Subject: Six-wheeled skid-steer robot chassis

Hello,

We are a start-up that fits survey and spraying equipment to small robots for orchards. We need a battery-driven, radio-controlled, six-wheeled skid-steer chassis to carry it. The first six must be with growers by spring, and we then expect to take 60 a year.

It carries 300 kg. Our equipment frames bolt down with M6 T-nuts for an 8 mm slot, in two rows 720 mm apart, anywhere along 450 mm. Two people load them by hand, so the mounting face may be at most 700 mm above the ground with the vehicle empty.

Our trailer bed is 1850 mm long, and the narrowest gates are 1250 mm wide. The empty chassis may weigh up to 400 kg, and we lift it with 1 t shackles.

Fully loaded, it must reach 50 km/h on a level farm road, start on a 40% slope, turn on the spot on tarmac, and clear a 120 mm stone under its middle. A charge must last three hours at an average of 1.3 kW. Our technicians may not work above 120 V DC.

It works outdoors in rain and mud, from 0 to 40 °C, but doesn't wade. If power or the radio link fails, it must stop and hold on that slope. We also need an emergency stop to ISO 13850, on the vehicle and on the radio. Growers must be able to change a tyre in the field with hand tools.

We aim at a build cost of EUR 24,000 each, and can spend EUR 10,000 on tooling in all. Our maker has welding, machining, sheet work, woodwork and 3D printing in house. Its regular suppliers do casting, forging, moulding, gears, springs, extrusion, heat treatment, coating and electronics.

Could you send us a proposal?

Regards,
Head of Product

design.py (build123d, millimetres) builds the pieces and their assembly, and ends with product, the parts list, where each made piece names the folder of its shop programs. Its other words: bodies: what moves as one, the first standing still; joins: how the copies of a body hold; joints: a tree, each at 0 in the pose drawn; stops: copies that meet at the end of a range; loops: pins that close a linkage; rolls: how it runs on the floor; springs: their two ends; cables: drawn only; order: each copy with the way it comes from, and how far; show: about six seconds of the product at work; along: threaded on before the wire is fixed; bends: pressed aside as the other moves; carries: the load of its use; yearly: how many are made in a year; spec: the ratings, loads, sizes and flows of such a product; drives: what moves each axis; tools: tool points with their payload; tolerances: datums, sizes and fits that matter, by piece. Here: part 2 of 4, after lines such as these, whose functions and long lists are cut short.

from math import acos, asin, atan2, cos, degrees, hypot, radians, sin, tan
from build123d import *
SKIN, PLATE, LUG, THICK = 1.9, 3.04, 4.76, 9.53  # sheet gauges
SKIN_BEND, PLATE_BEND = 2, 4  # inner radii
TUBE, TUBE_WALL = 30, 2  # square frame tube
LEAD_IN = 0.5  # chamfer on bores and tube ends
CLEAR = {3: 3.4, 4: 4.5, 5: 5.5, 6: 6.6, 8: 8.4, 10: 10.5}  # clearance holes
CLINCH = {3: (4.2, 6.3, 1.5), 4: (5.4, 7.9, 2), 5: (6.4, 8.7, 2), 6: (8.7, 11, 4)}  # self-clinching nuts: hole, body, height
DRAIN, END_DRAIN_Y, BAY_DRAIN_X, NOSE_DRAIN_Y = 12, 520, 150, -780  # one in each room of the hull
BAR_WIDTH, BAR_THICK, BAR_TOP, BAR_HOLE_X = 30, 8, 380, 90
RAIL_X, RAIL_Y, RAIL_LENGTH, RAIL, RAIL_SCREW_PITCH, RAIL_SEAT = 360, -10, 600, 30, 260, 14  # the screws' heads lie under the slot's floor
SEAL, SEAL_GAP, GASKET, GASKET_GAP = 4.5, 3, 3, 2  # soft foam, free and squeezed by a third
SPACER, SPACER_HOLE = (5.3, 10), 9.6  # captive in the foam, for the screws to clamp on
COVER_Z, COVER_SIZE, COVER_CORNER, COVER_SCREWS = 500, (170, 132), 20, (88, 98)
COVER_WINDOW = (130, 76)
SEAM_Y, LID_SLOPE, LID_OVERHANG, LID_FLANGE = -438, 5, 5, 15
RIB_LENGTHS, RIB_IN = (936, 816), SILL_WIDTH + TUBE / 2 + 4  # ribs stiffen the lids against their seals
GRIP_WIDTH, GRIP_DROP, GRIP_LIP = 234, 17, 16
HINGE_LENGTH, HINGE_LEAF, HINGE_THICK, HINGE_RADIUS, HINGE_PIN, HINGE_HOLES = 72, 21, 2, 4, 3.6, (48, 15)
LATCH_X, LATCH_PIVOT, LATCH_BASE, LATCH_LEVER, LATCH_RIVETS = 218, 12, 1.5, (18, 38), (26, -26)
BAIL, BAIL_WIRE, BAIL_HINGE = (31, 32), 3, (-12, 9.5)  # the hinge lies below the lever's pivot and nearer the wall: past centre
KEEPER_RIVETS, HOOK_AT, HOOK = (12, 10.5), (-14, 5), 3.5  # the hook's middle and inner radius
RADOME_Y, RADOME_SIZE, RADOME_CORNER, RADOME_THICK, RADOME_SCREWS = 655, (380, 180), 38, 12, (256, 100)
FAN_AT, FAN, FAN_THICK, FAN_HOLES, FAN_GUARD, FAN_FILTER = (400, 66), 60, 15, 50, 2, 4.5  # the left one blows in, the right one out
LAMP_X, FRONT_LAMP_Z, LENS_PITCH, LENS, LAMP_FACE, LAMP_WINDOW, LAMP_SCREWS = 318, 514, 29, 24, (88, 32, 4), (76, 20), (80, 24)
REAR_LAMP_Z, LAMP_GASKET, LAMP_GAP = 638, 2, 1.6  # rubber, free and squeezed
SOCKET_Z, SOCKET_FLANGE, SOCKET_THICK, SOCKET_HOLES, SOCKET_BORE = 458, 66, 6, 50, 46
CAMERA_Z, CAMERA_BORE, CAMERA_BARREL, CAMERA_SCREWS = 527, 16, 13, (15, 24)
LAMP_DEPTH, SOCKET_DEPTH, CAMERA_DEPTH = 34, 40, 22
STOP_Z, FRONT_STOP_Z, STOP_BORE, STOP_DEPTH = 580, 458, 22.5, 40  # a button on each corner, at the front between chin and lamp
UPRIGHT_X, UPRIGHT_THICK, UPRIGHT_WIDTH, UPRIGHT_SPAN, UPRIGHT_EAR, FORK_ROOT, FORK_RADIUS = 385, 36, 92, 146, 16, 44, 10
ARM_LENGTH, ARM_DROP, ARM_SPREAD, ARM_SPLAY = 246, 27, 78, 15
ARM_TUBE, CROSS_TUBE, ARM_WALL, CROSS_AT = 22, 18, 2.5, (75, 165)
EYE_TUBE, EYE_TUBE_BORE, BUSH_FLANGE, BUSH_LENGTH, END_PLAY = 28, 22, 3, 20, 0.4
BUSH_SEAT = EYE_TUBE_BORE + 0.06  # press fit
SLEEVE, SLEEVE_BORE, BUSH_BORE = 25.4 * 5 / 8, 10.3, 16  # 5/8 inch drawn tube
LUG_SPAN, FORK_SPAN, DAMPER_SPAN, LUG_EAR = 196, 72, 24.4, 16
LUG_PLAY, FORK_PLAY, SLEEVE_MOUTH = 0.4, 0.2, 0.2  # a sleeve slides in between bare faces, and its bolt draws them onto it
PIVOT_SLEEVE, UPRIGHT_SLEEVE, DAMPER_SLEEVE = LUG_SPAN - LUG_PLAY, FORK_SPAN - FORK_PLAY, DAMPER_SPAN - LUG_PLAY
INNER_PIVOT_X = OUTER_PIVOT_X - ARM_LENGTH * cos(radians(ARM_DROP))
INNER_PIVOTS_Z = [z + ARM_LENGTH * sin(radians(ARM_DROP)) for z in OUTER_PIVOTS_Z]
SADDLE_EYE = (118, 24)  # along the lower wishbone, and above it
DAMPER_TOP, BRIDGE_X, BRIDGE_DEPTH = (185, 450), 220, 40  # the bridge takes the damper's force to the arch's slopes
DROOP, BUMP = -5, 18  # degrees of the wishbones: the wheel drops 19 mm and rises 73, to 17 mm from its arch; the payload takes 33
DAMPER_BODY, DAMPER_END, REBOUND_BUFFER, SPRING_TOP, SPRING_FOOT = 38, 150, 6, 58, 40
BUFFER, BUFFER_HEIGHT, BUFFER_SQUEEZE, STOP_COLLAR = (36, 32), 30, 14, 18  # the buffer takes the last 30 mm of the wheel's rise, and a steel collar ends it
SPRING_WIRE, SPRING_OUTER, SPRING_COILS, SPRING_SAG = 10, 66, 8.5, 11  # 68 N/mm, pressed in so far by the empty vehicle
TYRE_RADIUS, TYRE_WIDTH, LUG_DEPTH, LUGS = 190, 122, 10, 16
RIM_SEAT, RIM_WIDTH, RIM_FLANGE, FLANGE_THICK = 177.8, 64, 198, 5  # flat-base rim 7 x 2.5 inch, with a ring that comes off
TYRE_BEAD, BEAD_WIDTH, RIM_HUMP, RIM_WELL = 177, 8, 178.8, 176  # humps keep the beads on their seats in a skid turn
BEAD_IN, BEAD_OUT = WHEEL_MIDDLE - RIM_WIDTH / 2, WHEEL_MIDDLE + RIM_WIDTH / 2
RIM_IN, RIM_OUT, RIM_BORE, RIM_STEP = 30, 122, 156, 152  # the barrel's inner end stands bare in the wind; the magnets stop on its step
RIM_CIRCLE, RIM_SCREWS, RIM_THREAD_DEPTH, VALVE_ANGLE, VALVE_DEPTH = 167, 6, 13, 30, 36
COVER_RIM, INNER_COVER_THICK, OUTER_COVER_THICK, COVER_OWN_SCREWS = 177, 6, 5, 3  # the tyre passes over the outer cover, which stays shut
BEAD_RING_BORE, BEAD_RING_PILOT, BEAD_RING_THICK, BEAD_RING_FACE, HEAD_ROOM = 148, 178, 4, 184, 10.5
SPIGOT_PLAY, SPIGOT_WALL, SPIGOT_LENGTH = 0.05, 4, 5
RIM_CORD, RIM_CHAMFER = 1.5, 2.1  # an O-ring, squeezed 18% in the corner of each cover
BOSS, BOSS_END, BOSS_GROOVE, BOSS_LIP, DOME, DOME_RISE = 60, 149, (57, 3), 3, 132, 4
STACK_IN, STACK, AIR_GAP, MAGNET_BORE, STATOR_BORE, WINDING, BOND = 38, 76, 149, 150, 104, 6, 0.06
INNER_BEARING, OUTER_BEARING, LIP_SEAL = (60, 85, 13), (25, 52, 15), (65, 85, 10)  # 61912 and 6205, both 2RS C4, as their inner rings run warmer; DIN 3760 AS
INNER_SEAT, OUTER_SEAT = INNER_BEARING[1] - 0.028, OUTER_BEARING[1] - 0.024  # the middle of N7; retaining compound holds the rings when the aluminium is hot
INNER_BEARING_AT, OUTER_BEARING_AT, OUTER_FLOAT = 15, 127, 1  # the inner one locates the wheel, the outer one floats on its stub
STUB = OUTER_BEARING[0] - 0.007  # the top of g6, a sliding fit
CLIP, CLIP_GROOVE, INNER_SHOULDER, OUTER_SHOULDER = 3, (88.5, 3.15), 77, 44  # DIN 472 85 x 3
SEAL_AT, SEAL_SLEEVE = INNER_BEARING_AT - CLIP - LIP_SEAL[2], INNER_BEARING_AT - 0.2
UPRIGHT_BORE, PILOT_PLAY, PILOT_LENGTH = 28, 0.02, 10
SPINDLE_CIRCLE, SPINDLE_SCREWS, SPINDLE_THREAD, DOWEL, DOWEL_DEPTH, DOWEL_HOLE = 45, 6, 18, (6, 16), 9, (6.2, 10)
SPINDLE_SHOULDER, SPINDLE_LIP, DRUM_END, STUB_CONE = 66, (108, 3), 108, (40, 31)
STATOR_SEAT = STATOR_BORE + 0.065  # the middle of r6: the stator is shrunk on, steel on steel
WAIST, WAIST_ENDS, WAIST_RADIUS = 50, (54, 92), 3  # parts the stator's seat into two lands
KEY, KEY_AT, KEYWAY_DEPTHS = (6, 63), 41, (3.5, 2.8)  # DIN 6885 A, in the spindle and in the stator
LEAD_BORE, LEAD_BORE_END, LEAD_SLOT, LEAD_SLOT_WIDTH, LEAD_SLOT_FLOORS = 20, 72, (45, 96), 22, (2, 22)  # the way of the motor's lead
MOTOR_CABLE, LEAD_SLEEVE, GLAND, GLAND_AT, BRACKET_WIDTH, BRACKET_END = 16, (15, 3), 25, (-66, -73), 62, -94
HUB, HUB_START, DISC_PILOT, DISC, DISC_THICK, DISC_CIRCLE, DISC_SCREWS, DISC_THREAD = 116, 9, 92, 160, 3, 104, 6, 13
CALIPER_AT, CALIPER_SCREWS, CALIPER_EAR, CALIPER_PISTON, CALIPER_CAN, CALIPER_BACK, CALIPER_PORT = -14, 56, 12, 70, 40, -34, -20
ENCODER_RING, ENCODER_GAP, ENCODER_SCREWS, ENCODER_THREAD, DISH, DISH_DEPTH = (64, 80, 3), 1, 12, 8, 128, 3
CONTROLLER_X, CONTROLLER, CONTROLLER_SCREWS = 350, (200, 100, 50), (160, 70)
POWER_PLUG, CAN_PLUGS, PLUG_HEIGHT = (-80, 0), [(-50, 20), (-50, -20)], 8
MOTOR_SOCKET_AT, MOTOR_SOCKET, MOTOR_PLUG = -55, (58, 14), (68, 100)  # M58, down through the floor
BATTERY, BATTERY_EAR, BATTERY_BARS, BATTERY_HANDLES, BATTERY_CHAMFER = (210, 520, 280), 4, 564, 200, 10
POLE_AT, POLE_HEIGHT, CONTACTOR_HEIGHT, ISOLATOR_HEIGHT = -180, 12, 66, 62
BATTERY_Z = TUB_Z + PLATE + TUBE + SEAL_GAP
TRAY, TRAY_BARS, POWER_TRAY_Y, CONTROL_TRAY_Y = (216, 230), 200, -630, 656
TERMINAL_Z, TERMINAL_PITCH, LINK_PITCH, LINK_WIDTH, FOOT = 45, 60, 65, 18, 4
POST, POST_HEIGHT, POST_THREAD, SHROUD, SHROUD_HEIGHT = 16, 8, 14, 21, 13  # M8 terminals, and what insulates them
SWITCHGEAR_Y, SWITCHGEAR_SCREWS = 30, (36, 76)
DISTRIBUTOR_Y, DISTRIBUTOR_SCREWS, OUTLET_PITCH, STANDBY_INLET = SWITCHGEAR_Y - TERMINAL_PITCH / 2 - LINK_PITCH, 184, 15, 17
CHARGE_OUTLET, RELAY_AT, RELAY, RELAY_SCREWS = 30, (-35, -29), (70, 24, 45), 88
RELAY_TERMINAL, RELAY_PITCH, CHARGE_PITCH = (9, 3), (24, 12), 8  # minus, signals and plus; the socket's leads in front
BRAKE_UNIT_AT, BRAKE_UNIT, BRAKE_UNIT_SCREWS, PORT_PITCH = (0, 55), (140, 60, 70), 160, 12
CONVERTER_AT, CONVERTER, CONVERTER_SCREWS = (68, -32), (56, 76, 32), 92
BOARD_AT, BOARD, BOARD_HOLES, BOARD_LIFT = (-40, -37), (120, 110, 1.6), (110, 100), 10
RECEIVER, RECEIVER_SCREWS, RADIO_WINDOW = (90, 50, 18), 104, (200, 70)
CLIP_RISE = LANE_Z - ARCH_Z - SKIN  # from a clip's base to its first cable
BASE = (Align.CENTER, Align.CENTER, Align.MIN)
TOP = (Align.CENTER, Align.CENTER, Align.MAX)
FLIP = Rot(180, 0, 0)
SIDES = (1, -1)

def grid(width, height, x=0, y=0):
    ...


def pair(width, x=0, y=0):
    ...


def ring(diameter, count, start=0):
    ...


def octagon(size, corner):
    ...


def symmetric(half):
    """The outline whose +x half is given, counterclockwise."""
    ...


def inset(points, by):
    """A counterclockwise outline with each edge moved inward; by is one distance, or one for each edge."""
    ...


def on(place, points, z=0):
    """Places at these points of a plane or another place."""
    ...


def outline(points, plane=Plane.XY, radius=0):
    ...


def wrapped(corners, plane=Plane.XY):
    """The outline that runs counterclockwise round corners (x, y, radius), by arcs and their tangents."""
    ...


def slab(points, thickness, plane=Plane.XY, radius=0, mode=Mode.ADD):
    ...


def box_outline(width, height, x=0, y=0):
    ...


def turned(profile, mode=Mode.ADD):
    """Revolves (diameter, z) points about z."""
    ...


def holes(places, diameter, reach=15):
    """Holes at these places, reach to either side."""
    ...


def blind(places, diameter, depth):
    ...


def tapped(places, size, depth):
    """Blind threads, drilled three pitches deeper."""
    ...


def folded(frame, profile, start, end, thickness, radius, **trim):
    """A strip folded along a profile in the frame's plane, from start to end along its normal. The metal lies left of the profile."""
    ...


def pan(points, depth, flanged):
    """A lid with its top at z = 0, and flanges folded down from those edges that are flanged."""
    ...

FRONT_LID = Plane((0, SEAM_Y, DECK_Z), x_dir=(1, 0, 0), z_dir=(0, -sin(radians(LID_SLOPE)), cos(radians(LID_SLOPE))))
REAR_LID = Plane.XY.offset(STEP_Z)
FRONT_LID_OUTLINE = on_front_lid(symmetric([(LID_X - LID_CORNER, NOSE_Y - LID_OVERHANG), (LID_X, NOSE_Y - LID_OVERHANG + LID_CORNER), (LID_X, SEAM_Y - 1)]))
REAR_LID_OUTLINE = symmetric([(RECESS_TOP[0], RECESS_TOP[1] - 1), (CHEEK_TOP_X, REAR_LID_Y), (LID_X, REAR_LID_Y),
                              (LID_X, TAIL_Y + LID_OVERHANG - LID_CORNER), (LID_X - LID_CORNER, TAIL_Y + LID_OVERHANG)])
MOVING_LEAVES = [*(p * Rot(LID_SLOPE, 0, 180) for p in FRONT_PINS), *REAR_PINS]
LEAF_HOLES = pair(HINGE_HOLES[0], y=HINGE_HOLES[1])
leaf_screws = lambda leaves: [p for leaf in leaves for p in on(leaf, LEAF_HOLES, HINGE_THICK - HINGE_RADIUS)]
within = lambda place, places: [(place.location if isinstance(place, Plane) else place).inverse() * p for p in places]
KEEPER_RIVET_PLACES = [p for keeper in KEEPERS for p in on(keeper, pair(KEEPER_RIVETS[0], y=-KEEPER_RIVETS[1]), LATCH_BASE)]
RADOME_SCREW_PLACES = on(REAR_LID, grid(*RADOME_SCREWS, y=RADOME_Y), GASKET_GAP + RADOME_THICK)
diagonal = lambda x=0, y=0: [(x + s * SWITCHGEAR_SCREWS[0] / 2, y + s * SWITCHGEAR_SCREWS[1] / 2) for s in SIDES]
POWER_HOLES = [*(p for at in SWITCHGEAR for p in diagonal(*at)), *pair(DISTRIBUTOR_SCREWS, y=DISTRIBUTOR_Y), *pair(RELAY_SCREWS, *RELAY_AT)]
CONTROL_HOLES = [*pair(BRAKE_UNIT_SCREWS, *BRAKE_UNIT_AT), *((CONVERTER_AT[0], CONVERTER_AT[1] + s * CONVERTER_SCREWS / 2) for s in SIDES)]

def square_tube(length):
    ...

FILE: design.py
def make_front_lid():
    with BuildPart() as part:
        pan(FRONT_LID_OUTLINE, LID_FLANGE, [True, True, False, True, True, True])
        holes(within(FRONT_LID, leaf_screws(MOVING_LEAVES[:2])), CLINCH[4][0])
        holes(within(FRONT_LID, KEEPER_RIVET_PLACES[:4]), 3.1, 5)
    return part.part


def make_long_lid_rib():
    return square_tube(RIB_LENGTHS[0])


def make_short_lid_rib():
    return square_tube(RIB_LENGTHS[1])


def make_lid_grip():
    with BuildPart() as part:
        folded(Plane.YZ, [(-GRIP_LIP, -GRIP_DROP), (0, -GRIP_DROP), (0, -4)], -GRIP_WIDTH / 2, GRIP_WIDTH / 2, SKIN, SKIN_BEND)
    return part.part


def make_rear_lid():
    with BuildPart() as part:
        pan(REAR_LID_OUTLINE, LID_FLANGE, [False, False, True, True, True, True, True, False, False, False])
        slab(box_outline(*RADIO_WINDOW, 0, RADOME_Y), SKIN, Plane.XY.offset(-SKIN), 10, Mode.SUBTRACT)
        holes(within(REAR_LID, RADOME_SCREW_PLACES), CLINCH[5][0], 20)
        holes(within(REAR_LID, leaf_screws(MOVING_LEAVES[2:])), CLINCH[4][0])
        holes(within(REAR_LID, KEEPER_RIVET_PLACES[4:]), 3.1, 5)
    return part.part


RECEIVER_PILOT = (2.2, 9)


def make_radio_cover():
    with BuildPart() as part:
        slab(octagon(RADOME_SIZE, RADOME_CORNER), RADOME_THICK, radius=3)
        holes(on(Plane.XY, grid(*RADOME_SCREWS)), 6.6)
        blind([p * FLIP for p in on(Plane.XY, pair(RECEIVER_SCREWS))], *RECEIVER_PILOT)
    return part.part


def make_side_cover():
    with BuildPart() as part:
        slab(octagon(COVER_SIZE, COVER_CORNER), PLATE, radius=6)
        holes(on(Plane.XY, grid(*COVER_SCREWS)), CLEAR[5])
    return part.part


def gasket(edge, radius, window, window_radius, screws, hole=SPACER_HOLE, thickness=GASKET):
    with BuildPart() as part:
        slab(inset(edge, 0.5), thickness, radius=radius)
        slab(box_outline(*window), thickness, radius=window_radius, mode=Mode.SUBTRACT)
        holes(on(Plane.XY, screws), hole)
    return part.part


def make_cover_gasket():
    return gasket(octagon(COVER_SIZE, COVER_CORNER), 6, COVER_WINDOW, 10, grid(*COVER_SCREWS))


def make_radio_gasket():
    return gasket(octagon(RADOME_SIZE, RADOME_CORNER), 3, RADIO_WINDOW, 10, grid(*RADOME_SCREWS))


def make_lamp_gasket():
    return gasket(box_outline(*LAMP_FACE[:2]), 3, LAMP_WINDOW, 9.5, grid(*LAMP_SCREWS), CLEAR[3], LAMP_GASKET)


def make_socket_gasket():
    return gasket(box_outline(SOCKET_FLANGE, SOCKET_FLANGE), 8, (SOCKET_BORE, SOCKET_BORE), 22, grid(SOCKET_HOLES, SOCKET_HOLES))


def rail_section():
    """Profile 30 x 30 with one T-slot of 8 on top: its outline, and the two chambers beside the web."""
    h = RAIL / 2
    edge = symmetric([(h - 1, -h), (h, 1 - h), (h, h - 1), (h - 1, h), (4, h), (4, h - 2.5), (8.2, h - 2.5), (8.2, h - 5), (4, h - 9)])
    return edge, [box_outline(5, 14, s * 9.5, -5) for s in SIDES]


RAIL_COUNTERBORE = 11


def make_rail():
    edge, chambers = rail_section()
    places = [Pos(k * RAIL_SCREW_PITCH, 0, RAIL / 2) for k in SIDES]
    with BuildPart() as part:
        slab(edge, RAIL_LENGTH, Plane.YZ.offset(-RAIL_LENGTH / 2))
        for chamber in chambers:
            slab(chamber, RAIL_LENGTH, Plane.YZ.offset(-RAIL_LENGTH / 2), mode=Mode.SUBTRACT)
        blind(places, CLEAR[6], RAIL)
        blind(places, RAIL_COUNTERBORE, RAIL - RAIL_SEAT)
    return part.part


# Suspension. A wishbone lies along x from its inner pivot, which is the y axis.

def round_tube(outer, bore, length, mouth=LEAD_IN):
    h, lead = length / 2, LEAD_IN
    with BuildPart() as part:
        turned([(bore + 2 * mouth, -h), (outer - 2 * lead, -h), (outer, lead - h), (outer, h - lead), (outer - 2 * lead, h),
                (bore + 2 * mouth, h), (bore, h - mouth), (bore, mouth - h)])
    return part.part


PIVOT_TUBE_LENGTH, ARM_EYE_LENGTH = (sleeve - 2 * BUSH_FLANGE - END_PLAY for sleeve in (PIVOT_SLEEVE, UPRIGHT_SLEEVE))
ARM_TUBE_LENGTH = ARM_LENGTH / cos(radians(ARM_SPLAY))
arm_spread = lambda station: ARM_SPREAD - station * tan(radians(ARM_SPLAY))


def make_pivot_tube():
    return round_tube(EYE_TUBE, EYE_TUBE_BORE, PIVOT_TUBE_LENGTH)


def make_arm_eye():
    return round_tube(EYE_TUBE, EYE_TUBE_BORE, ARM_EYE_LENGTH)


def make_pivot_sleeve():
    return round_tube(SLEEVE, SLEEVE_BORE, PIVOT_SLEEVE, SLEEVE_MOUTH)


def make_upright_sleeve():
    return round_tube(SLEEVE, SLEEVE_BORE, UPRIGHT_SLEEVE, SLEEVE_MOUTH)


def make_damper_sleeve():
    return round_tube(SLEEVE, SLEEVE_BORE, DAMPER_SLEEVE, SLEEVE_MOUTH)


def notched_tube(diameter, length, mate, splays):
    """A tube along x whose ends are notched to two others, which cross its axis at 0 and at length."""
    with BuildPart() as part:
        with BuildSketch(Plane.YZ):
            Circle(diameter / 2)
            Circle(diameter / 2 - ARM_WALL, mode=Mode.SUBTRACT)
        extrude(amount=length)
        holes([Pos(x, 0, 0) * Rot(0, 0, splay) * Rot(90, 0, 0) for x, splay in zip((0, length), splays)], mate, diameter)
    return part.part


def make_arm_tube():
    return notched_tube(ARM_TUBE, ARM_TUBE_LENGTH, EYE_TUBE, (ARM_SPLAY, ARM_SPLAY))


def make_long_cross_tube():
    return notched_tube(CROSS_TUBE, 2 * arm_spread(CROSS_AT[0]), ARM_TUBE, (ARM_SPLAY, -ARM_SPLAY))


def make_short_cross_tube():
    return notched_tube(CROSS_TUBE, 2 * arm_spread(CROSS_AT[1]), ARM_TUBE, (ARM_SPLAY, -ARM_SPLAY))


def make_saddle():
    near, far = CROSS_AT
    with BuildPart() as part:
        extrude(wrapped([(near - 2, 0, 0), (far + 2, 0, 0), (far + 2, 14, 0), (*SADDLE_EYE, LUG_EAR), (near - 2, 14, 0)]), amount=LUG)
        holes([Pos(x, 0) for x in CROSS_AT], CROSS_TUBE)
        holes([Pos(*SADDLE_EYE)], CLEAR[10])
    return part.part


def make_bush():
    with BuildPart() as part:
        turned([(BUSH_BORE, -BUSH_LENGTH), (EYE_TUBE_BORE - 1, -BUSH_LENGTH), (BUSH_SEAT, 1 - BUSH_LENGTH), (BUSH_SEAT, 0),
                (EYE_TUBE, 0), (EYE_TUBE, BUSH_FLANGE), (BUSH_BORE, BUSH_FLANGE)])
    return part.part


UPRIGHT_SHOULDER, PIVOT_HOLE, CALIPER_THREAD = 42, 10.2, 15
UPRIGHT_PIVOTS = pair(UPRIGHT_SPAN, y=UPRIGHT_EAR - UPRIGHT_THICK)
CALIPER_HOLES = on(Plane.XZ, pair(CALIPER_SCREWS, y=CALIPER_AT), UPRIGHT_WIDTH / 2)
SPINDLE_HOLES, DOWEL_AT = ring(SPINDLE_CIRCLE, SPINDLE_SCREWS), [(0, SPINDLE_CIRCLE / 2)]


def upright_outline():
    return wrapped([*((*p, UPRIGHT_EAR) for p in UPRIGHT_PIVOTS[::-1]), *((*p, 0) for p in pair(2 * UPRIGHT_SHOULDER))], Plane.XZ)


def make_upright():
    """z is the axle and 0 the outer face; -y is aft, so on the right side it lies upside down."""
    with BuildPart() as part:
        extrude(upright_outline(), amount=UPRIGHT_WIDTH / 2, both=True)
        for s in SIDES:
            slab(box_outline(80, FORK_SPAN, s * (FORK_ROOT + 40)), UPRIGHT_THICK, Plane.XY.offset(-UPRIGHT_THICK), FORK_RADIUS, Mode.SUBTRACT)
        holes(on(Plane.XZ, UPRIGHT_PIVOTS), PIVOT_HOLE, UPRIGHT_WIDTH)
        turned([(0, 0), (UPRIGHT_BORE + 1, 0), (UPRIGHT_BORE, -0.5), (UPRIGHT_BORE, -UPRIGHT_THICK), (0, -UPRIGHT_THICK)], Mode.SUBTRACT)
        holes(on(Plane.XY, SPINDLE_HOLES), CLEAR[8], UPRIGHT_THICK)
        blind(on(Plane.XY, DOWEL_AT), *DOWEL_HOLE)
        tapped(CALIPER_HOLES, 6, CALIPER_THREAD)
    return part.part


GLAND_PLACE = Pos(0, *GLAND_AT) * Rot(90, 0, 0)


def make_lead_bracket():
    """Lies under the heads of the spindle's screws, and holds the motor's lead by a gland."""
    h = BRACKET_WIDTH / 2
    with BuildPart() as part:
        folded(Plane.YZ, [(h, -UPRIGHT_THICK), (GLAND_AT[0], -UPRIGHT_THICK), (GLAND_AT[0], BRACKET_END)], -h, h, PLATE, PLATE_BEND)
        holes(on(Plane.XY, [(0, 0)], -UPRIGHT_THICK), UPRIGHT_BORE, 5)
        holes(on(Plane.XY, SPINDLE_HOLES, -UPRIGHT_THICK), CLEAR[8], 5)
        holes([GLAND_PLACE], GLAND + 0.3, 5)
    return part.part


def damper_foot(lift=0):
    """The damper's lower eye with the wishbone lifted by so many degrees."""
    a = radians(lift - ARM_DROP)
    return INNER_PIVOT_X + SADDLE_EYE[0] * cos(a) - SADDLE_EYE[1] * sin(a), INNER_PIVOTS_Z[0] + SADDLE_EYE[0] * sin(a) + SADDLE_EYE[1] * cos(a)


damper_length = lambda lift=0: hypot(*(a - b for a, b in zip(damper_foot(lift), DAMPER_TOP)))
DAMPER_LENGTH = damper_length()
DAMPER_STROKE = [DAMPER_LENGTH - damper_length(end) for end in (DROOP, BUMP)]
damper_lean = lambda lift=0: degrees(asin((DAMPER_TOP[0] - damper_foot(lift)[0]) / damper_length(lift)))
DAMPER_LEAN, DAMPER_SWING = damper_lean(), [damper_lean() - damper_lean(end) for end in (DROOP, BUMP)]
SPRING_LENGTH = DAMPER_LENGTH - SPRING_TOP - SPRING_FOOT
COLLAR_TOP = -DAMPER_END - DAMPER_STROKE[1]
BUFFER_FOOT = COLLAR_TOP + BUFFER_SQUEEZE - BUFFER_HEIGHT


def damper_eye(z):
    with Locations(Pos(0, 0, z) * Rot(90, 0, 0)):
        Cylinder(EYE_TUBE / 2, DAMPER_SLEEVE - END_PLAY)
        Cylinder(BUSH_BORE / 2, DAMPER_SPAN, mode=Mode.SUBTRACT)


def make_damper_body():
    with BuildPart() as part:
        turned([(0, -9), (20, -9), (20, -20), (DAMPER_BODY, -24), (DAMPER_BODY, -DAMPER_END), (12.1, -DAMPER_END),
                (12.1, 8 - DAMPER_END), (32, 8 - DAMPER_END), (32, -32), (0, -32)])
        damper_eye(0)
    return part.part


def make_damper_rod():
    """Piston, rebound buffer, rod, stop collar, seats for the bump buffer and the spring, and eye."""
    rebound, seat = 8 - DAMPER_END - DAMPER_STROKE[0], SPRING_FOOT - DAMPER_LENGTH
    piston = rebound + REBOUND_BUFFER
    with BuildPart() as part:
        turned([(0, piston + 12), (31.9, piston + 12), (31.9, piston), (26, piston), (24, rebound), (12, rebound),
                (12, COLLAR_TOP), (STOP_COLLAR, COLLAR_TOP), (STOP_COLLAR, BUFFER_FOOT), (40, BUFFER_FOOT), (40, seat),
                (SPRING_OUTER, seat), (SPRING_OUTER, seat - 4), (18, seat - 8), (18, 9 - DAMPER_LENGTH), (0, 9 - DAMPER_LENGTH)])
        damper_eye(-DAMPER_LENGTH)
    return part.part


def make_bump_buffer():
    """Grips the stop collar. With the spring it bears 3 kN at the wheel before the damper's body lands on the collar."""
    with BuildPart() as part:
        turned([(STOP_COLLAR, 0), (BUFFER[0], 0), (BUFFER[1], BUFFER_HEIGHT), (STOP_COLLAR, BUFFER_HEIGHT)])
    return part.part


def make_preload_ring():
    with BuildPart() as part:
        turned([(DAMPER_BODY, 0), (SPRING_OUTER, 0), (SPRING_OUTER, 10), (DAMPER_BODY, 10)])
        holes(on(Plane.XY, ring(SPRING_OUTER, 6)), 6)
    return part.part


def make_spring():
    with BuildPart() as part:
        Cylinder(SPRING_OUTER / 2, SPRING_LENGTH, align=BASE)
        Hole(SPRING_OUTER / 2 - SPRING_WIRE)
    return part.part



INNER_BEARING_END, OUTER_BEARING_END = INNER_BEARING_AT + INNER_BEARING[2], OUTER_BEARING_AT + OUTER_BEARING[2]
PILOT, LIP_AT = UPRIGHT_BORE - PILOT_PLAY, STACK_IN - SPINDLE_LIP[1]
KEY_PLACE = Plane((KEYWAY_DEPTHS[0] - STATOR_BORE / 2, 0, KEY_AT + KEY[1] / 2), x_dir=(0, 0, 1), z_dir=(-1, 0, 0))  # the keyway's floor, opposite the lead
ENCODER_RADIUS = (ENCODER_RING[0] + ENCODER_RING[1]) / 4
ENCODER_HOLES, ENCODER_RING_AT = pair(ENCODER_SCREWS, y=ENCODER_RADIUS), RIM_OUT + DISH_DEPTH + 1 - ENCODER_RING[2]
LEAD_BORE_TIP = LEAD_BORE_END + LEAD_BORE / 2 / tan(radians(70))
LEAD_SLOTS = list(zip((LEAD_SLOT, (LEAD_SLOT[1] - LEAD_SLOT_WIDTH - 4, DRUM_END + LEAD_SLOT_WIDTH / 2 + 1)), LEAD_SLOT_FLOORS))  # ends and floor


def spindle_profiles():
    """(diameter, station) from each end to the lip that the stator stops on."""
    neck, shoulder = INNER_BEARING[0], OUTER_BEARING_AT - OUTER_FLOAT
    return ([(PILOT - 2, -PILOT_LENGTH), (PILOT, 1 - PILOT_LENGTH), (PILOT, 0), (neck - 2, 0), (neck, 1), (neck, INNER_BEARING_END),
             (SPINDLE_SHOULDER, INNER_BEARING_END), (SPINDLE_SHOULDER, LIP_AT), (SPINDLE_LIP[0], LIP_AT)],
            [(STUB - 2, OUTER_BEARING_END), (STUB, OUTER_BEARING_END - 1), (STUB, shoulder), (STUB_CONE[1], shoulder), (STUB_CONE[0], DRUM_END),
             (STATOR_SEAT - 2, DRUM_END), (STATOR_SEAT, DRUM_END - 1), (STATOR_SEAT, STACK_IN), (SPINDLE_LIP[0], STACK_IN)])


def make_spindle():
    """Axle and stator carrier in one. It is of steel, so that its fits in the bearings and the stator stay the same, hot or cold."""
    inner, outer = spindle_profiles()
    with BuildPart() as part:
        turned([*inner, *reversed(outer), (0, OUTER_BEARING_END), (0, LEAD_BORE_TIP), (LEAD_BORE, LEAD_BORE_END), (LEAD_BORE, -PILOT_LENGTH)])
        waist = [(WAIST / 2, WAIST_ENDS[0]), (STATOR_BORE, WAIST_ENDS[0]), (STATOR_BORE, WAIST_ENDS[1]), (WAIST / 2, WAIST_ENDS[1])]
        revolve(outline(waist, Plane.XZ, WAIST_RADIUS), Axis.Z, mode=Mode.SUBTRACT)
        with BuildSketch(KEY_PLACE):
            SlotOverall(KEY[1], KEY[0])
        extrude(amount=KEY[0], mode=Mode.SUBTRACT)
        for (start, end), floor in LEAD_SLOTS:  # from the bore, under the stator, to its outer winding head
            with BuildSketch(Plane.YZ.offset(floor)):
                with Locations((0, (start + end) / 2)):
                    SlotOverall(end - start, LEAD_SLOT_WIDTH, rotation=90)
            extrude(amount=STATOR_BORE, mode=Mode.SUBTRACT)
        tapped([p * FLIP for p in on(Plane.XY, SPINDLE_HOLES)], 8, SPINDLE_THREAD)
        blind([p * FLIP for p in on(Plane.XY, DOWEL_AT)], DOWEL[0], DOWEL_DEPTH)
        tapped(on(Plane.XY, ENCODER_HOLES, DRUM_END), 3, ENCODER_THREAD)
    return part.part


def make_stator_key():
    with BuildPart() as part:
        with BuildSketch():
            SlotOverall(KEY[1], KEY[0])
        extrude(amount=KEY[0])
    return part.part


def make_seal_sleeve():
    """The seal's hard track. It also holds the inner bearing against the spindle's shoulder."""
    return round_tube(LIP_SEAL[0], INNER_BEARING[0] + BOND, SEAL_SLEEVE)


def make_stator():
    a, b, inner, outer = STACK_IN, STACK_IN + STACK, STATOR_BORE + 6, AIR_GAP - 8
    with BuildPart() as part:
        turned([(STATOR_BORE, a), (inner, a), (inner + 4, a - WINDING), (outer - 4, a - WINDING), (outer, a), (AIR_GAP, a), (AIR_GAP, b),
                (outer, b), (outer - 4, b + WINDING), (inner + 4, b + WINDING), (inner, b), (STATOR_BORE, b)])
        slab(box_outline(2 * KEYWAY_DEPTHS[1], KEY[0], -STATOR_BORE / 2), STACK, Plane.XY.offset(a), mode=Mode.SUBTRACT)
    return part.part


def make_magnet_ring():
    with BuildPart() as part:
        turned([(MAGNET_BORE, STACK_IN), (RIM_BORE - BOND, STACK_IN), (RIM_BORE - BOND, STACK_IN + STACK), (MAGNET_BORE, STACK_IN + STACK)])
    return part.part


RIM_HOLES, COVER_HOLES = ring(RIM_CIRCLE, RIM_SCREWS), ring(RIM_CIRCLE, COVER_OWN_SCREWS, 90)
VALVE_AT = ring(RIM_CIRCLE, 1, VALVE_ANGLE)
AIR_HOLE = Pos(0, 0, RIM_OUT - VALVE_DEPTH + 4) * Rot(0, 0, VALVE_ANGLE) * Pos(RIM_WELL / 2, 0, 0) * Rot(0, 90, 0)
INNER_FACE, OUTER_FACE = RIM_IN - INNER_COVER_THICK, RIM_OUT + OUTER_COVER_THICK
BEAD_RING_END = OUTER_FACE + BEAD_RING_THICK

def barrel_profiles():
    """From the outer end: the tyre's bed up to the flange, and the bore. From the inner end: the bare band."""
    hump = [(RIM_SEAT, BEAD_WIDTH), (RIM_HUMP, BEAD_WIDTH + 2), (RIM_HUMP, BEAD_WIDTH + 3), (RIM_WELL, BEAD_WIDTH + 8)]
    back = BEAD_IN - FLANGE_THICK
    return ([(RIM_WELL, RIM_OUT), (RIM_SEAT, BEAD_OUT), *((d, BEAD_OUT - s) for d, s in hump), *((d, BEAD_IN + s) for d, s in reversed(hump)),
             (RIM_SEAT, BEAD_IN), (RIM_FLANGE - 2, BEAD_IN), (RIM_FLANGE, BEAD_IN - 1)],
            [(RIM_BORE + 2 * RIM_CHAMFER, RIM_OUT), (RIM_BORE, RIM_OUT - RIM_CHAMFER), (RIM_BORE, STACK_IN), (RIM_STEP, STACK_IN)],
            [(RIM_SEAT - 2 * LEAD_IN, RIM_IN), (RIM_SEAT, RIM_IN + LEAD_IN), (RIM_SEAT, back), (RIM_FLANGE - 2, back), (RIM_FLANGE, back + 1)])


def make_rim_barrel():
    bed, bore, band = barrel_profiles()
    with BuildPart() as part:
        turned([*band, *reversed(bed), *bore, (RIM_STEP, RIM_IN + RIM_CHAMFER), (RIM_STEP + 2 * RIM_CHAMFER, RIM_IN)])
        tapped(on(Plane.XY, RIM_HOLES + COVER_HOLES + VALVE_AT, RIM_OUT), 5, RIM_THREAD_DEPTH)
        tapped([p * FLIP for p in on(Plane.XY, RIM_HOLES, RIM_IN)], 5, RIM_THREAD_DEPTH)
        blind(on(Plane.XY, VALVE_AT, RIM_OUT), 4.2, VALVE_DEPTH)
        blind([AIR_HOLE], 3, 5)
    return part.part


def spigot(bore, face, way):
    """A cover's register in the barrel, from its tip: outside up to the cover's rim, and inside."""
    d, tip = bore - SPIGOT_PLAY, face + way * SPIGOT_LENGTH
    return [(d - 2, tip), (d, tip - way), (d, face), (COVER_RIM, face)], [(bore - 2 * SPIGOT_WALL, tip), (bore - 2 * SPIGOT_WALL, face)]


def inner_cover_profiles():
    """From the hub's nose: outside, and the bore for seal, circlip and bearing."""
    return ([(DISC_PILOT - 2 * LEAD_IN, SEAL_AT), (DISC_PILOT, SEAL_AT + LEAD_IN), (DISC_PILOT, HUB_START), (HUB, HUB_START), (HUB, INNER_FACE),
             (COVER_RIM - 1, INNER_FACE), (COVER_RIM, INNER_FACE + 0.5)],
            [(INNER_SEAT + 2 * LEAD_IN, SEAL_AT), (INNER_SEAT, SEAL_AT + LEAD_IN), (INNER_SEAT, INNER_BEARING_END), (INNER_SHOULDER, INNER_BEARING_END)])


def make_inner_wheel_cover():
    (hub, bore), (register, recess) = inner_cover_profiles(), spigot(RIM_STEP, RIM_IN, 1)
    with BuildPart() as part:
        turned([*hub, *reversed(register), *recess, (INNER_SHOULDER, RIM_IN), *reversed(bore)])
        blind([Pos(0, 0, INNER_BEARING_AT)], *CLIP_GROOVE)
        holes(on(Plane.XY, RIM_HOLES, RIM_IN), CLEAR[5], INNER_COVER_THICK)
        tapped([p * FLIP for p in on(Plane.XY, ring(DISC_CIRCLE, DISC_SCREWS), HUB_START)], 6, DISC_THREAD)
    return part.part


OUTER_RELIEF_END, BOSS_GROOVE_AT = OUTER_BEARING_END + 2, (BOSS_END - BOSS_LIP - BOSS_GROOVE[1], BOSS_END - BOSS_LIP)


def outer_cover_profiles():
    """Outside from the boss; inside the dish for the lead's tails, the pilot for the encoder's ring and the bearing's seat."""
    dome, dish, pilot, floor = OUTER_FACE + DOME_RISE, RIM_OUT + DISH_DEPTH, ENCODER_RING[1] + BOND, ENCODER_RING_AT + ENCODER_RING[2]
    return ([(BOSS - 3, BOSS_END), (BOSS, BOSS_END - 1.5), (BOSS, dome), (DOME - 2 * DOME_RISE, dome), (DOME, OUTER_FACE),
             (COVER_RIM - 1, OUTER_FACE), (COVER_RIM, OUTER_FACE - 0.5)],
            [(DISH, RIM_OUT), (DISH - 2 * DISH_DEPTH, dish), (pilot, dish), (pilot, floor), (OUTER_SEAT + 2 * LEAD_IN, floor), (OUTER_SEAT, floor + LEAD_IN),
             (OUTER_SEAT, OUTER_BEARING_END), (OUTER_SHOULDER, OUTER_BEARING_END), (OUTER_SHOULDER, OUTER_RELIEF_END)])


def make_outer_wheel_cover():
    (show, hollow), (register, recess) = outer_cover_profiles(), spigot(RIM_BORE, RIM_OUT, -1)
    with BuildPart() as part:
        turned([(0, BOSS_END), *show, *reversed(register), *recess, *hollow, (0, OUTER_RELIEF_END)])
        turned([*((BOSS_GROOVE[0], z) for z in BOSS_GROOVE_AT), *((DOME, z) for z in reversed(BOSS_GROOVE_AT))], Mode.SUBTRACT)
        holes(on(Plane.XY, RIM_HOLES + COVER_HOLES + VALVE_AT, RIM_OUT), CLEAR[5], OUTER_COVER_THICK)
    return part.part


def bead_ring_profiles():
    """The outside from the show face, and the inside from the face that holds the tyre."""
    return ([(BEAD_RING_FACE, BEAD_RING_END), (RIM_FLANGE, BEAD_OUT + FLANGE_THICK - 1), (RIM_FLANGE, BEAD_OUT + 1), (RIM_FLANGE - 2, BEAD_OUT)],
            [(BEAD_RING_PILOT + 2 * LEAD_IN, BEAD_OUT), (BEAD_RING_PILOT, BEAD_OUT + LEAD_IN), (BEAD_RING_PILOT, OUTER_FACE),
             (BEAD_RING_BORE, OUTER_FACE), (BEAD_RING_BORE, BEAD_RING_END)])


def make_bead_ring():
    """The rim's outer flange. It comes off for a tyre change, past the valve and the cover's own screws."""
    outside, inside = bead_ring_profiles()
    with BuildPart() as part:
        turned([*outside, *inside])
        blind(on(Plane.XY, RIM_HOLES, BEAD_RING_END), CLEAR[5], BEAD_RING_THICK)
        blind(on(Plane.XY, COVER_HOLES + VALVE_AT, BEAD_RING_END), HEAD_ROOM, BEAD_RING_THICK)
    return part.part


def make_brake_disc():
    with BuildPart() as part:
        with BuildSketch():
            Circle(DISC / 2)
            Circle(DISC_PILOT / 2 + 0.15, mode=Mode.SUBTRACT)
            with PolarLocations(DISC_CIRCLE / 2, DISC_SCREWS):
                Circle(CLEAR[6] / 2, mode=Mode.SUBTRACT)
            with PolarLocations(DISC / 2 - 11, 12):
                Circle(3, mode=Mode.SUBTRACT)
        extrude(amount=DISC_THICK)
    return part.part


def make_tyre():
    """Chevron lugs, staggered left and right, whose points meet the ground first. z = 0 is its middle."""
    bead, seat, crown, h = RIM_WIDTH / 2, TYRE_BEAD / 2, TYRE_RADIUS - LUG_DEPTH, TYRE_WIDTH / 2
    lip, shoulder = RIM_FLANGE / 2 + 1, (crown - 20, h - 11)
    half = lambda points: [*points, *((r, -z) for r, z in reversed(points))]
    with BuildPart() as lug:
        slab([(-16, -7), (-15, 3), (-23, 16), (-68, h), (-40, h), (-2, 22), (10, 8), (8, -7), (-6, -9)], 60,
             Plane((TYRE_RADIUS - 55, 0, 0), x_dir=(0, 1, 0), z_dir=(1, 0, 0)))
        tread = half([(TYRE_RADIUS, 12), (TYRE_RADIUS - 6, 36), (TYRE_RADIUS - 20, h - 6), (TYRE_RADIUS - 40, h - 1), (TYRE_RADIUS - 40, 12)])
        revolve(outline(tread, Plane.XZ.rotated((0, 0, 180))), Axis.Z, mode=Mode.INTERSECT)
    with BuildPart() as part:
        with BuildSketch(Plane.XZ):
            with BuildLine():
                Polyline(*half([shoulder, (crown - 6, 33), (crown, 10)]))
                Polyline(*half([(lip, bead), (seat, bead)]))
                for s in SIDES:
                    ThreePointArc((lip, s * bead), (134, s * h), (shoulder[0], s * shoulder[1]))
            make_face()
        revolve(axis=Axis.Z)
        turns = [lug.part.rotate(Axis.Z, k * 180 / LUGS).mirror(Plane.XY) for k in range(2 * LUGS)]
        add([one.mirror(Plane.XY) if k % 2 else one for k, one in enumerate(turns)], clean=False)
        revolve(outline(half([(seat - 5, bead - BEAD_WIDTH), (lip + 6, bead - BEAD_WIDTH), (113, h - 18), (126, h - 9), (142, h - 9),
                              (crown - 22, h - 18), (crown - 8, 18)]), Plane.XZ), Axis.Z, mode=Mode.SUBTRACT)
    return part.part


def make_valve():
    with BuildPart() as part:
        turned([(0, 14), (7.5, 14), (7.5, 5), (9, 5), (9, 0), (5, 0), (5, -14), (2, -14), (2, 11), (0, 11)])
    return part.part


RIM_RING_AT = RIM_CHAMFER * (1 - cos(radians(45)))  # the middle of the corner that holds it


def make_rim_ring(bore):
    with BuildPart() as part:
        Torus((bore - SPIGOT_PLAY) / 2 + RIM_RING_AT, RIM_CORD / 2)
    return part.part


def make_sleeve(bore, hole, length, flange):
    """A rubber sleeve, squeezed between a hole and what passes it. Its flange lies on z = 0."""
    stem = hole + 0.2 * (hole - bore)
    with BuildPart() as part:
        turned([(bore, -length), (stem, -length), (stem, 0), (hole + 4, 0), (hole + 3, flange), (bore, flange)])
    return part.part


def make_plain_ring(bore, outer, width):
    with BuildPart() as part:
        Cylinder(outer / 2, width, align=BASE)
        Hole(bore / 2)
    return part.part


def make_bearing_ring(bore, outer, width, inner):
    """One ring of a sealed ball bearing; balls, cage and seals go with the outer one."""
    seat, meet = bore if inner else outer, bore + 0.32 * (outer - bore)
    edge = seat + (1.2 if inner else -1.2)
    with BuildPart() as part:
        turned([(meet, 0), (edge, 0), (seat, 0.6), (seat, width - 0.6), (edge, width), (meet, width)])
    return part.part


def make_circlip():
    with BuildPart() as part:
        add(make_plain_ring(INNER_SHOULDER, CLIP_GROOVE[0], CLIP))
        with Locations((INNER_SEAT / 2, 0)):
            Box(20, 16, 3 * CLIP, mode=Mode.SUBTRACT)
    return part.part


def make_dowel():
    """ISO 2338"""
    d, length = DOWEL
    with BuildPart() as part:
        turned([(0, 0), (0.8 * d, 0), (d, 0.1 * d), (d, length - 0.1 * d), (0.8 * d, length), (0, length)])
    return part.part


def make_encoder_head():
    with BuildPart() as part:
        with Locations((0, ENCODER_RADIUS)):
            Box(ENCODER_SCREWS + 8, 12, 3, align=BASE)
            Box(5, 12, ENCODER_RING_AT - ENCODER_GAP - DRUM_END, align=BASE)
        holes(on(Plane.XY, ENCODER_HOLES), CLEAR[3])
    return part.part


def make_caliper():
    """Stands on the upright's face at -y. Disc springs in its can apply it, and pressure lifts them."""
    face = UPRIGHT_WIDTH / 2
    with BuildPart() as part:
        slab(box_outline(CALIPER_SCREWS + 14, 20, 0, CALIPER_AT), CALIPER_EAR, Plane.XZ.offset(face), 6)
        with Locations((0, -CALIPER_PISTON, CALIPER_BACK)):
            Cylinder(CALIPER_CAN / 2, 53, align=BASE)
        slab(box_outline(44, 24, 0, -CALIPER_PISTON - 11), 22, Plane.XY.offset(-4), 6)
        with Locations((0, 0, HUB_START - DISC_THICK / 2)):
            Cylinder(DISC / 2 + 2, DISC_THICK + 1, mode=Mode.SUBTRACT)
        blind([Pos(0, 0, INNER_FACE)], HUB + 4, INNER_FACE - 1)
        holes(CALIPER_HOLES, CLEAR[6], CALIPER_EAR)
    return part.part


def make_gland():
    with BuildPart() as part:
        hexagon(GLAND + 4, 4)
        turned([(0, -10), (GLAND, -10), (GLAND, 6), (GLAND + 3, 6), (GLAND + 3, 20), (GLAND - 4, 26), (0, 26)])
        Hole(MOTOR_CABLE / 2)
    return part.part


# Bought fittings

def hinge_leaf(knuckles):
    with BuildPart() as part:
        slab(box_outline(HINGE_LENGTH, HINGE_LEAF - 4.4, 0, HINGE_LEAF / 2 + 2.2), HINGE_THICK, Plane.XY.offset(-HINGE_RADIUS), 2)
        for x, length in knuckles:
            with Locations((x, 0, 0)):
                Cylinder(HINGE_RADIUS, length, rotation=(0, 90, 0))
            slab(box_outline(length, 7, x, 3.5), HINGE_THICK, Plane.XY.offset(-HINGE_RADIUS))
        holes(on(Plane.XY, LEAF_HOLES), CLEAR[4])
    return part.part


def make_fixed_leaf():
    """With the pin, which the other leaf's knuckle grips."""
    with BuildPart() as part:
        add(hinge_leaf([(s * HINGE_LENGTH / 3, HINGE_LENGTH / 3) for s in SIDES]))
        Cylinder(HINGE_PIN / 2, HINGE_LENGTH, rotation=(0, 90, 0))
    return part.part


def make_moving_leaf():
    with BuildPart() as part:
        add(hinge_leaf([(0, HINGE_LENGTH / 3 - 0.4)]))
        Cylinder(HINGE_PIN / 2, HINGE_LENGTH, rotation=(0, 90, 0), mode=Mode.SUBTRACT)
    return part.part


LATCH_PIN = Pos(0, 0, LATCH_PIVOT) * Rot(0, 90, 0)


def make_latch_base():
    width = LATCH_LEVER[0]
    with BuildPart() as part:
        slab(box_outline(width, 36, 0, -13), LATCH_BASE, radius=3)
        slab(box_outline(LATCH_RIVETS[0] + 7, 10, 0, LATCH_RIVETS[1]), LATCH_BASE, radius=3)
        for x in (width / 2 - 2 * LATCH_BASE - 0.2, LATCH_BASE + 0.2 - width / 2):
            extrude(wrapped([(-4, 0, 0), (4, 0, 0), (0, LATCH_PIVOT, 3)], Plane.YZ.offset(x)), amount=LATCH_BASE, dir=(1, 0, 0))
        with Locations(LATCH_PIN):
            Cylinder(1.5, width)
        holes(on(Plane.XY, pair(LATCH_RIVETS[0], y=LATCH_RIVETS[1])), 3.1)
    return part.part


def make_latch_lever():
    """A channel whose cheeks rest on the base; its tail stands off for a finger."""
    (width, length), top = LATCH_LEVER, LATCH_PIVOT + 5
    with BuildPart() as part:
        slab([(4, LATCH_PIVOT - 2), (4, LATCH_PIVOT + 2), (0, top), (-length + 8, top - 3), (-length, top), (-length, top - LATCH_BASE), (-length + 8, top - 6),
              (-length + 12, LATCH_BASE), (-length + 18, LATCH_BASE), (0, LATCH_PIVOT - 5)], width, Plane.YZ.offset(-width / 2))
        slab([(5, 0), (5, top), (0, top - LATCH_BASE), (-length + 8, top - 3 - LATCH_BASE), (-length + 8, 0)],
             width - 2 * LATCH_BASE, Plane.YZ.offset(LATCH_BASE - width / 2), mode=Mode.SUBTRACT)
        holes([LATCH_PIN, Pos(0, *BAIL_HINGE) * Rot(0, 90, 0)], BAIL_WIRE + 0.1)
    return part.part


def make_latch_bail():
    """A loop of wire, hinged on the x axis."""
    with BuildPart() as part:
        with BuildLine() as path:
            FilletPolyline(*box_outline(*BAIL, 0, BAIL[1] / 2), radius=BAIL_WIRE, close=True)
        wire = path.wire()
        with BuildSketch(Plane(wire @ 0, z_dir=wire % 0)):
            Circle(BAIL_WIRE / 2)
        sweep(path=wire)
    return part.part


def make_keeper():
    (y, z), width = HOOK_AT, 22
    with BuildPart() as part:
        with BuildSketch(Plane.YZ):
            with Locations(HOOK_AT):
                Circle(HOOK + LATCH_BASE)
                Circle(HOOK, mode=Mode.SUBTRACT)
                Rectangle(4 * HOOK, 4 * HOOK, align=(Align.MIN, Align.CENTER), mode=Mode.SUBTRACT)
            Polygon(*box_outline(-2 - y, LATCH_BASE, y / 2 - 1, LATCH_BASE / 2), align=None)
        extrude(amount=width / 2, both=True)
        holes(on(Plane.XY, pair(KEEPER_RIVETS[0], y=-KEEPER_RIVETS[1])), 3.1, LATCH_BASE)
    return part.part


LENSES = [(k * LENS_PITCH, 0) for k in (-1, 0, 1)]


def make_lamp():
    with BuildPart() as part:
        slab(box_outline(*LAMP_FACE[:2]), LAMP_FACE[2], radius=3)
        with BuildSketch():
            SlotOverall(LAMP_WINDOW[0] - 1, LAMP_WINDOW[1] - 1)
        extrude(amount=-LAMP_DEPTH)
        blind(on(Plane.XY, LENSES, LAMP_FACE[2]), LENS, 2)
        holes(on(Plane.XY, grid(*LAMP_SCREWS)), CLEAR[3])
    return part.part


def make_lens():
    with BuildPart() as part:
        with BuildSketch(Plane.XZ):
            with BuildLine():
                Polyline((0, 4), (0, -2), (LENS / 2, -2), (LENS / 2, 1))
                TangentArc((0, 4), (LENS / 2, 1), tangent=(1, 0))
            make_face()
        revolve(axis=Axis.Z)
    return part.part


def make_socket():
    with BuildPart() as part:
        slab(box_outline(SOCKET_FLANGE, SOCKET_FLANGE), SOCKET_THICK, radius=8)
        turned([(0, -SOCKET_DEPTH), (SOCKET_BORE - 1, -SOCKET_DEPTH), (SOCKET_BORE - 1, SOCKET_THICK),
                (54, SOCKET_THICK), (54, 17), (50, 20), (40, 20), (38, 19), (0, 19)])
        with Locations((0, 28, 11)):  # the cap's hinge
            Cylinder(5, 22, rotation=(0, 90, 0))
        holes(on(Plane.XY, grid(SOCKET_HOLES, SOCKET_HOLES)), CLEAR[4])
    return part.part


def make_camera():
    with BuildPart() as part:
        slab(box_outline(26, 42, 0, -9), CAMERA_DEPTH, Plane.XY.offset(-CAMERA_DEPTH), 3)
        turned([(0, 0), (CAMERA_BARREL, 0), (CAMERA_BARREL, 7), (CAMERA_BARREL - 3, 9), (0, 9)])
        blind(on(Plane.XY, pair(CAMERA_SCREWS[0], y=-CAMERA_SCREWS[1])), 3, 8)
    return part.part


def make_stop_button():
    with BuildPart() as part:
        turned([(0, -STOP_DEPTH), (20, -STOP_DEPTH), (20, -12), (22, -12), (22, 0), (30, 0), (30, 8), (20, 8), (20, 14), (40, 16), (40, 22), (32, 27), (0, 28)])
    return part.part


def make_fan():
    with BuildPart() as part:
        slab(box_outline(FAN, FAN), FAN_THICK, radius=4)
        Hole(FAN / 2 - 2)
        Cylinder(13, FAN_THICK, align=BASE)
        with Locations((0, 0, FAN_THICK - 2)):
            Box(FAN - 2, 4, 2, align=BASE)
        with Locations((0, 0, 6.5)), PolarLocations(19, 7):
            Box(15, 12, 1, rotation=(40, 0, 0))
        holes(on(Plane.XY, grid(FAN_HOLES, FAN_HOLES)), CLEAR[3], FAN_THICK)
    return part.part


def make_fan_filter():
    with BuildPart() as part:
        slab(box_outline(FAN, FAN), FAN_FILTER, radius=4)
        Hole(FAN / 2 - 2)
        holes(on(Plane.XY, grid(FAN_HOLES, FAN_HOLES)), CLEAR[3])
    return part.part


def make_fan_guard():
    with BuildPart() as part:
        with BuildSketch():
            for radius in (29, 21, 13):
                Circle(radius)
                Circle(radius - 2, mode=Mode.SUBTRACT)
            for turn in (45, 135):
                SlotCenterToCenter(hypot(FAN_HOLES, FAN_HOLES), 6, rotation=turn)
        extrude(amount=FAN_GUARD)
        holes(on(Plane.XY, grid(FAN_HOLES, FAN_HOLES)), CLEAR[3])
    return part.part


# Electrics

def keyed_socket(place, diameter):
    """A round socket with its key."""
    with Locations(place):
        Cylinder(diameter / 2, PLUG_HEIGHT, align=BASE)
        with Locations((diameter / 2, 0)):
            Box(3, 3, PLUG_HEIGHT, align=BASE)


def make_controller():
    length, width, height = CONTROLLER
    with BuildPart() as part:
        slab(box_outline(length, width), height, radius=6)
        with Locations((35, 0, height)), GridLocations(0, 11, 1, 8):
            Box(130, 6, 10, align=TOP, mode=Mode.SUBTRACT)
        blind([p * FLIP for p in on(Plane.XY, grid(*CONTROLLER_SCREWS))], 5, 12)
        keyed_socket(Pos(*POWER_PLUG, height), 22)
        for place in on(Plane.XY, CAN_PLUGS, height):
            keyed_socket(place, 14)
        with Locations((MOTOR_SOCKET_AT, 0)):
            Cylinder(MOTOR_SOCKET[0] / 2, MOTOR_SOCKET[1], align=TOP)
    return part.part


def make_motor_plug():
    """Its coupling nut seals on the floor."""
    (d, length), (socket, depth) = MOTOR_PLUG, MOTOR_SOCKET
    with BuildPart() as part:
        turned([(socket, 0), (d, 0), (d, -22), (d - 6, -22), (d - 6, 20 - length), (30, 14 - length), (28, -length), (0, -length), (0, 1 - depth), (socket, 1 - depth)])
    return part.part


def make_grommet(hole, grip, bore):
    with BuildPart() as part:
        turned([(bore, -2), (hole + 6, -2), (hole + 6, 0), (hole, 0), (hole, grip), (hole + 2, grip), (hole - 2, grip + 3), (bore, grip + 3)])
    return part.part


def make_cable_clip(bore, pitch):
    """Holds three cables, one above the other."""
    with BuildPart() as part:
        slab(box_outline(24, 24), 3, radius=3)
        slab(box_outline(bore + 5, 10), CLIP_RISE + 2 * pitch + bore / 2 + 2.5)
        holes(on(Plane.XZ, [(0, CLIP_RISE + k * pitch) for k in range(3)]), bore)
    return part.part


def make_tube_plug():
    bore = TUBE - 2 * TUBE_WALL
    with BuildPart() as part:
        slab(box_outline(TUBE - 0.5, TUBE - 0.5), 3, radius=2 * TUBE_WALL)
        slab(box_outline(bore + 0.4, bore + 0.4), 12, Plane.XY.offset(-12), TUBE_WALL)
        slab(box_outline(bore - 4, bore - 4), 12, Plane.XY.offset(-12), mode=Mode.SUBTRACT)
    return part.part


def make_drain_valve(grip):
    """Slits in its collar let water off the sheet, and a flap below keeps splashes out. The flap is left out"""
    with BuildPart() as part:
        add(make_grommet(DRAIN, grip, DRAIN / 2))
        with Locations((0, 0, grip)):
            Box(2 * DRAIN, 3, 3, align=BASE, mode=Mode.SUBTRACT)
    return part.part


POLES = pair(2 * LINK_PITCH, y=POLE_AT)


def make_battery():
    with BuildPart() as part:
        slab(box_outline(*BATTERY[:2]), BATTERY[2], radius=BATTERY_CHAMFER + 2)
        chamfer(part.faces().sort_by(Axis.Z)[0].edges(), BATTERY_CHAMFER)
        slab(box_outline(BATTERY[0], BATTERY_BARS + 20), BATTERY_EAR, Plane.XY.offset(BAR_TOP - BATTERY_Z), 8)
        with BuildSketch(Plane.XY.offset(BAR_TOP - BATTERY_Z)):
            with Locations(*grid(2 * BAR_HOLE_X, BATTERY_BARS)):
                SlotCenterToCenter(4, CLEAR[6], rotation=90)
        extrude(amount=BATTERY_EAR, mode=Mode.SUBTRACT)
        with Locations(*on(Plane.XY, POLES, BATTERY[2])):
            Cylinder(POST / 2, POLE_HEIGHT, align=BASE)
        blind(on(Plane.XY, POLES, BATTERY[2] + POLE_HEIGHT), 8, POST_THREAD)
        for s in SIDES:  # handles
            handle = Plane.XZ.offset(s * BATTERY_HANDLES / 2 - 8)
            slab(box_outline(130, 40, 0, BATTERY[2] + 20), 16, handle)
            slab(box_outline(110, 30, 0, BATTERY[2] + 15), 16, handle, mode=Mode.SUBTRACT)
    return part.part


def make_battery_pad():
    with BuildPart() as part:
        slab(box_outline(BATTERY[0] - 2 * BATTERY_CHAMFER, TUBE - 4 * TUBE_WALL), SEAL, radius=3)
    return part.part


def tray(nuts, standoffs=()):
    with BuildPart() as part:
        slab(box_outline(*TRAY), PLATE, Plane.XY.offset(-PLATE), 8)
        holes(on(Plane.XY, grid(2 * BAR_HOLE_X, TRAY_BARS)), CLEAR[6])
        holes(on(Plane.XY, nuts), CLINCH[5][0])
        if standoffs:
            holes(on(Plane.XY, standoffs), 4.2)
    return part.part


def make_power_tray():
    return tray(POWER_HOLES)


def make_control_tray():
    return tray(CONTROL_HOLES, grid(*BOARD_HOLES, *BOARD_AT))


TERMINALS = [(0, s * TERMINAL_PITCH / 2) for s in SIDES]


def switchgear(diameter, height, width=24):
    """A foot, two terminals with M8 threads, and a round body between them."""
    with BuildPart() as part:
        slab(box_outline(SWITCHGEAR_SCREWS[0] + 14, SWITCHGEAR_SCREWS[1] + 14), FOOT, radius=5)
        slab(box_outline(width, TERMINAL_PITCH + 18), TERMINAL_Z - POST_HEIGHT, radius=6)
        with Locations(*TERMINALS):
            Cylinder(POST / 2, TERMINAL_Z, align=BASE)
        Cylinder(diameter / 2, height, align=BASE)
        blind(on(Plane.XY, TERMINALS, TERMINAL_Z), 8, POST_THREAD)
        holes(on(Plane.XY, diagonal()), CLEAR[5])
    return part.part


def make_isolator():
    with BuildPart() as part:
        add(switchgear(36, ISOLATOR_HEIGHT))
        with Locations((0, 0, ISOLATOR_HEIGHT)):
            Box(36, 10, 16, align=BASE)
    return part.part


def make_fuse():
    return switchgear(22, 48)


def make_contactor():
    return switchgear(38, CONTACTOR_HEIGHT)


def footed_box(size, screws):
    with BuildPart() as part:
        slab(box_outline(*size[:2]), size[2], radius=5)
        span = [2 * max(abs(p[k]) for p in screws) + 14 for k in (0, 1)]
        slab(box_outline(max(span[0], size[0] - 16), max(span[1], size[1] - 16)), FOOT, radius=4)
        holes(on(Plane.XY, screws), CLEAR[5])
    return part.part


def make_distributor():
    with BuildPart() as part:
        add(footed_box((164, 44, TERMINAL_Z - POST_HEIGHT), pair(DISTRIBUTOR_SCREWS)))
        with Locations(*pair(2 * LINK_PITCH)):
            Cylinder(POST / 2, TERMINAL_Z, align=BASE)
        blind(on(Plane.XY, pair(2 * LINK_PITCH), TERMINAL_Z), 8, POST_THREAD)
        with Locations((0, STANDBY_INLET), *pair(2 * CHARGE_OUTLET, y=STANDBY_INLET)):
            Box(13, 8, TERMINAL_Z, align=BASE)
        with GridLocations(OUTLET_PITCH, 0, 7, 1):
            Box(13, 22, TERMINAL_Z, align=BASE)
    return part.part


def make_copper_link():
    with BuildPart() as part:
        with BuildSketch():
            SlotCenterToCenter(LINK_PITCH, LINK_WIDTH)
        extrude(amount=PLATE)
        holes(on(Plane.XY, pair(LINK_PITCH)), CLEAR[8])
    return part.part


def make_link_cover():
    """Grips the link's edge, and hides it with both its screws. A lead can leave above one of them."""
    with BuildPart() as part:
        with BuildSketch(Plane.XY.offset(-POST_HEIGHT)):
            SlotCenterToCenter(LINK_PITCH, SHROUD)
        extrude(amount=POST_HEIGHT + SHROUD_HEIGHT)
        with BuildSketch(Plane.XY.offset(-POST_HEIGHT)):
            SlotCenterToCenter(LINK_PITCH, LINK_WIDTH - 0.4)
        extrude(amount=POST_HEIGHT + SHROUD_HEIGHT - 1.5, mode=Mode.SUBTRACT)
        holes([Pos(-LINK_PITCH / 2, 0)], 6.4)
    return part.part


LUG_STUD = 10


def make_cable_lug():
    with BuildPart() as part:
        turned([(0, SHROUD_HEIGHT), (SHROUD - 4, SHROUD_HEIGHT), (SHROUD, SHROUD_HEIGHT - 2), (SHROUD, 0.5 - POST_HEIGHT),
                (POST + 0.5, 0.5 - POST_HEIGHT), (POST + 0.5, 0), *shank(8, LUG_STUD)])
    return part.part


def make_charge_relay():
    with BuildPart() as part:
        add(footed_box(RELAY, pair(RELAY_SCREWS)))
        with Locations((0, 0, RELAY[2])), GridLocations(*RELAY_PITCH, 3, 2):
            Cylinder(RELAY_TERMINAL[0] / 2, RELAY_TERMINAL[1], align=BASE)
    return part.part


def make_brake_unit():
    return footed_box(BRAKE_UNIT, pair(BRAKE_UNIT_SCREWS))


def make_converter():
    return footed_box(CONVERTER, [(0, s * CONVERTER_SCREWS / 2) for s in SIDES])


def make_receiver():
    with BuildPart() as part:
        slab(box_outline(*RECEIVER[:2]), RECEIVER[2], radius=4)
        slab(box_outline(RECEIVER_SCREWS + 10, 20), 2, radius=4)
        holes(on(Plane.XY, pair(RECEIVER_SCREWS)), 3.2)
    return part.part


def make_control_board():
    with BuildPart() as part:
        slab(box_outline(*BOARD[:2]), BOARD[2])
        holes(on(Plane.XY, grid(*BOARD_HOLES)), 3.2)
    return part.part


# Fasteners

def hexagon(flats, height, z=0, mode=Mode.ADD):
    slab(ring(flats / cos(radians(30)), 6), height, Plane.XY.offset(z), mode=mode)


def shank(size, length):
    return [(size, 0), (size, 0.5 - length), (size - 1, -length), (0, -length)]
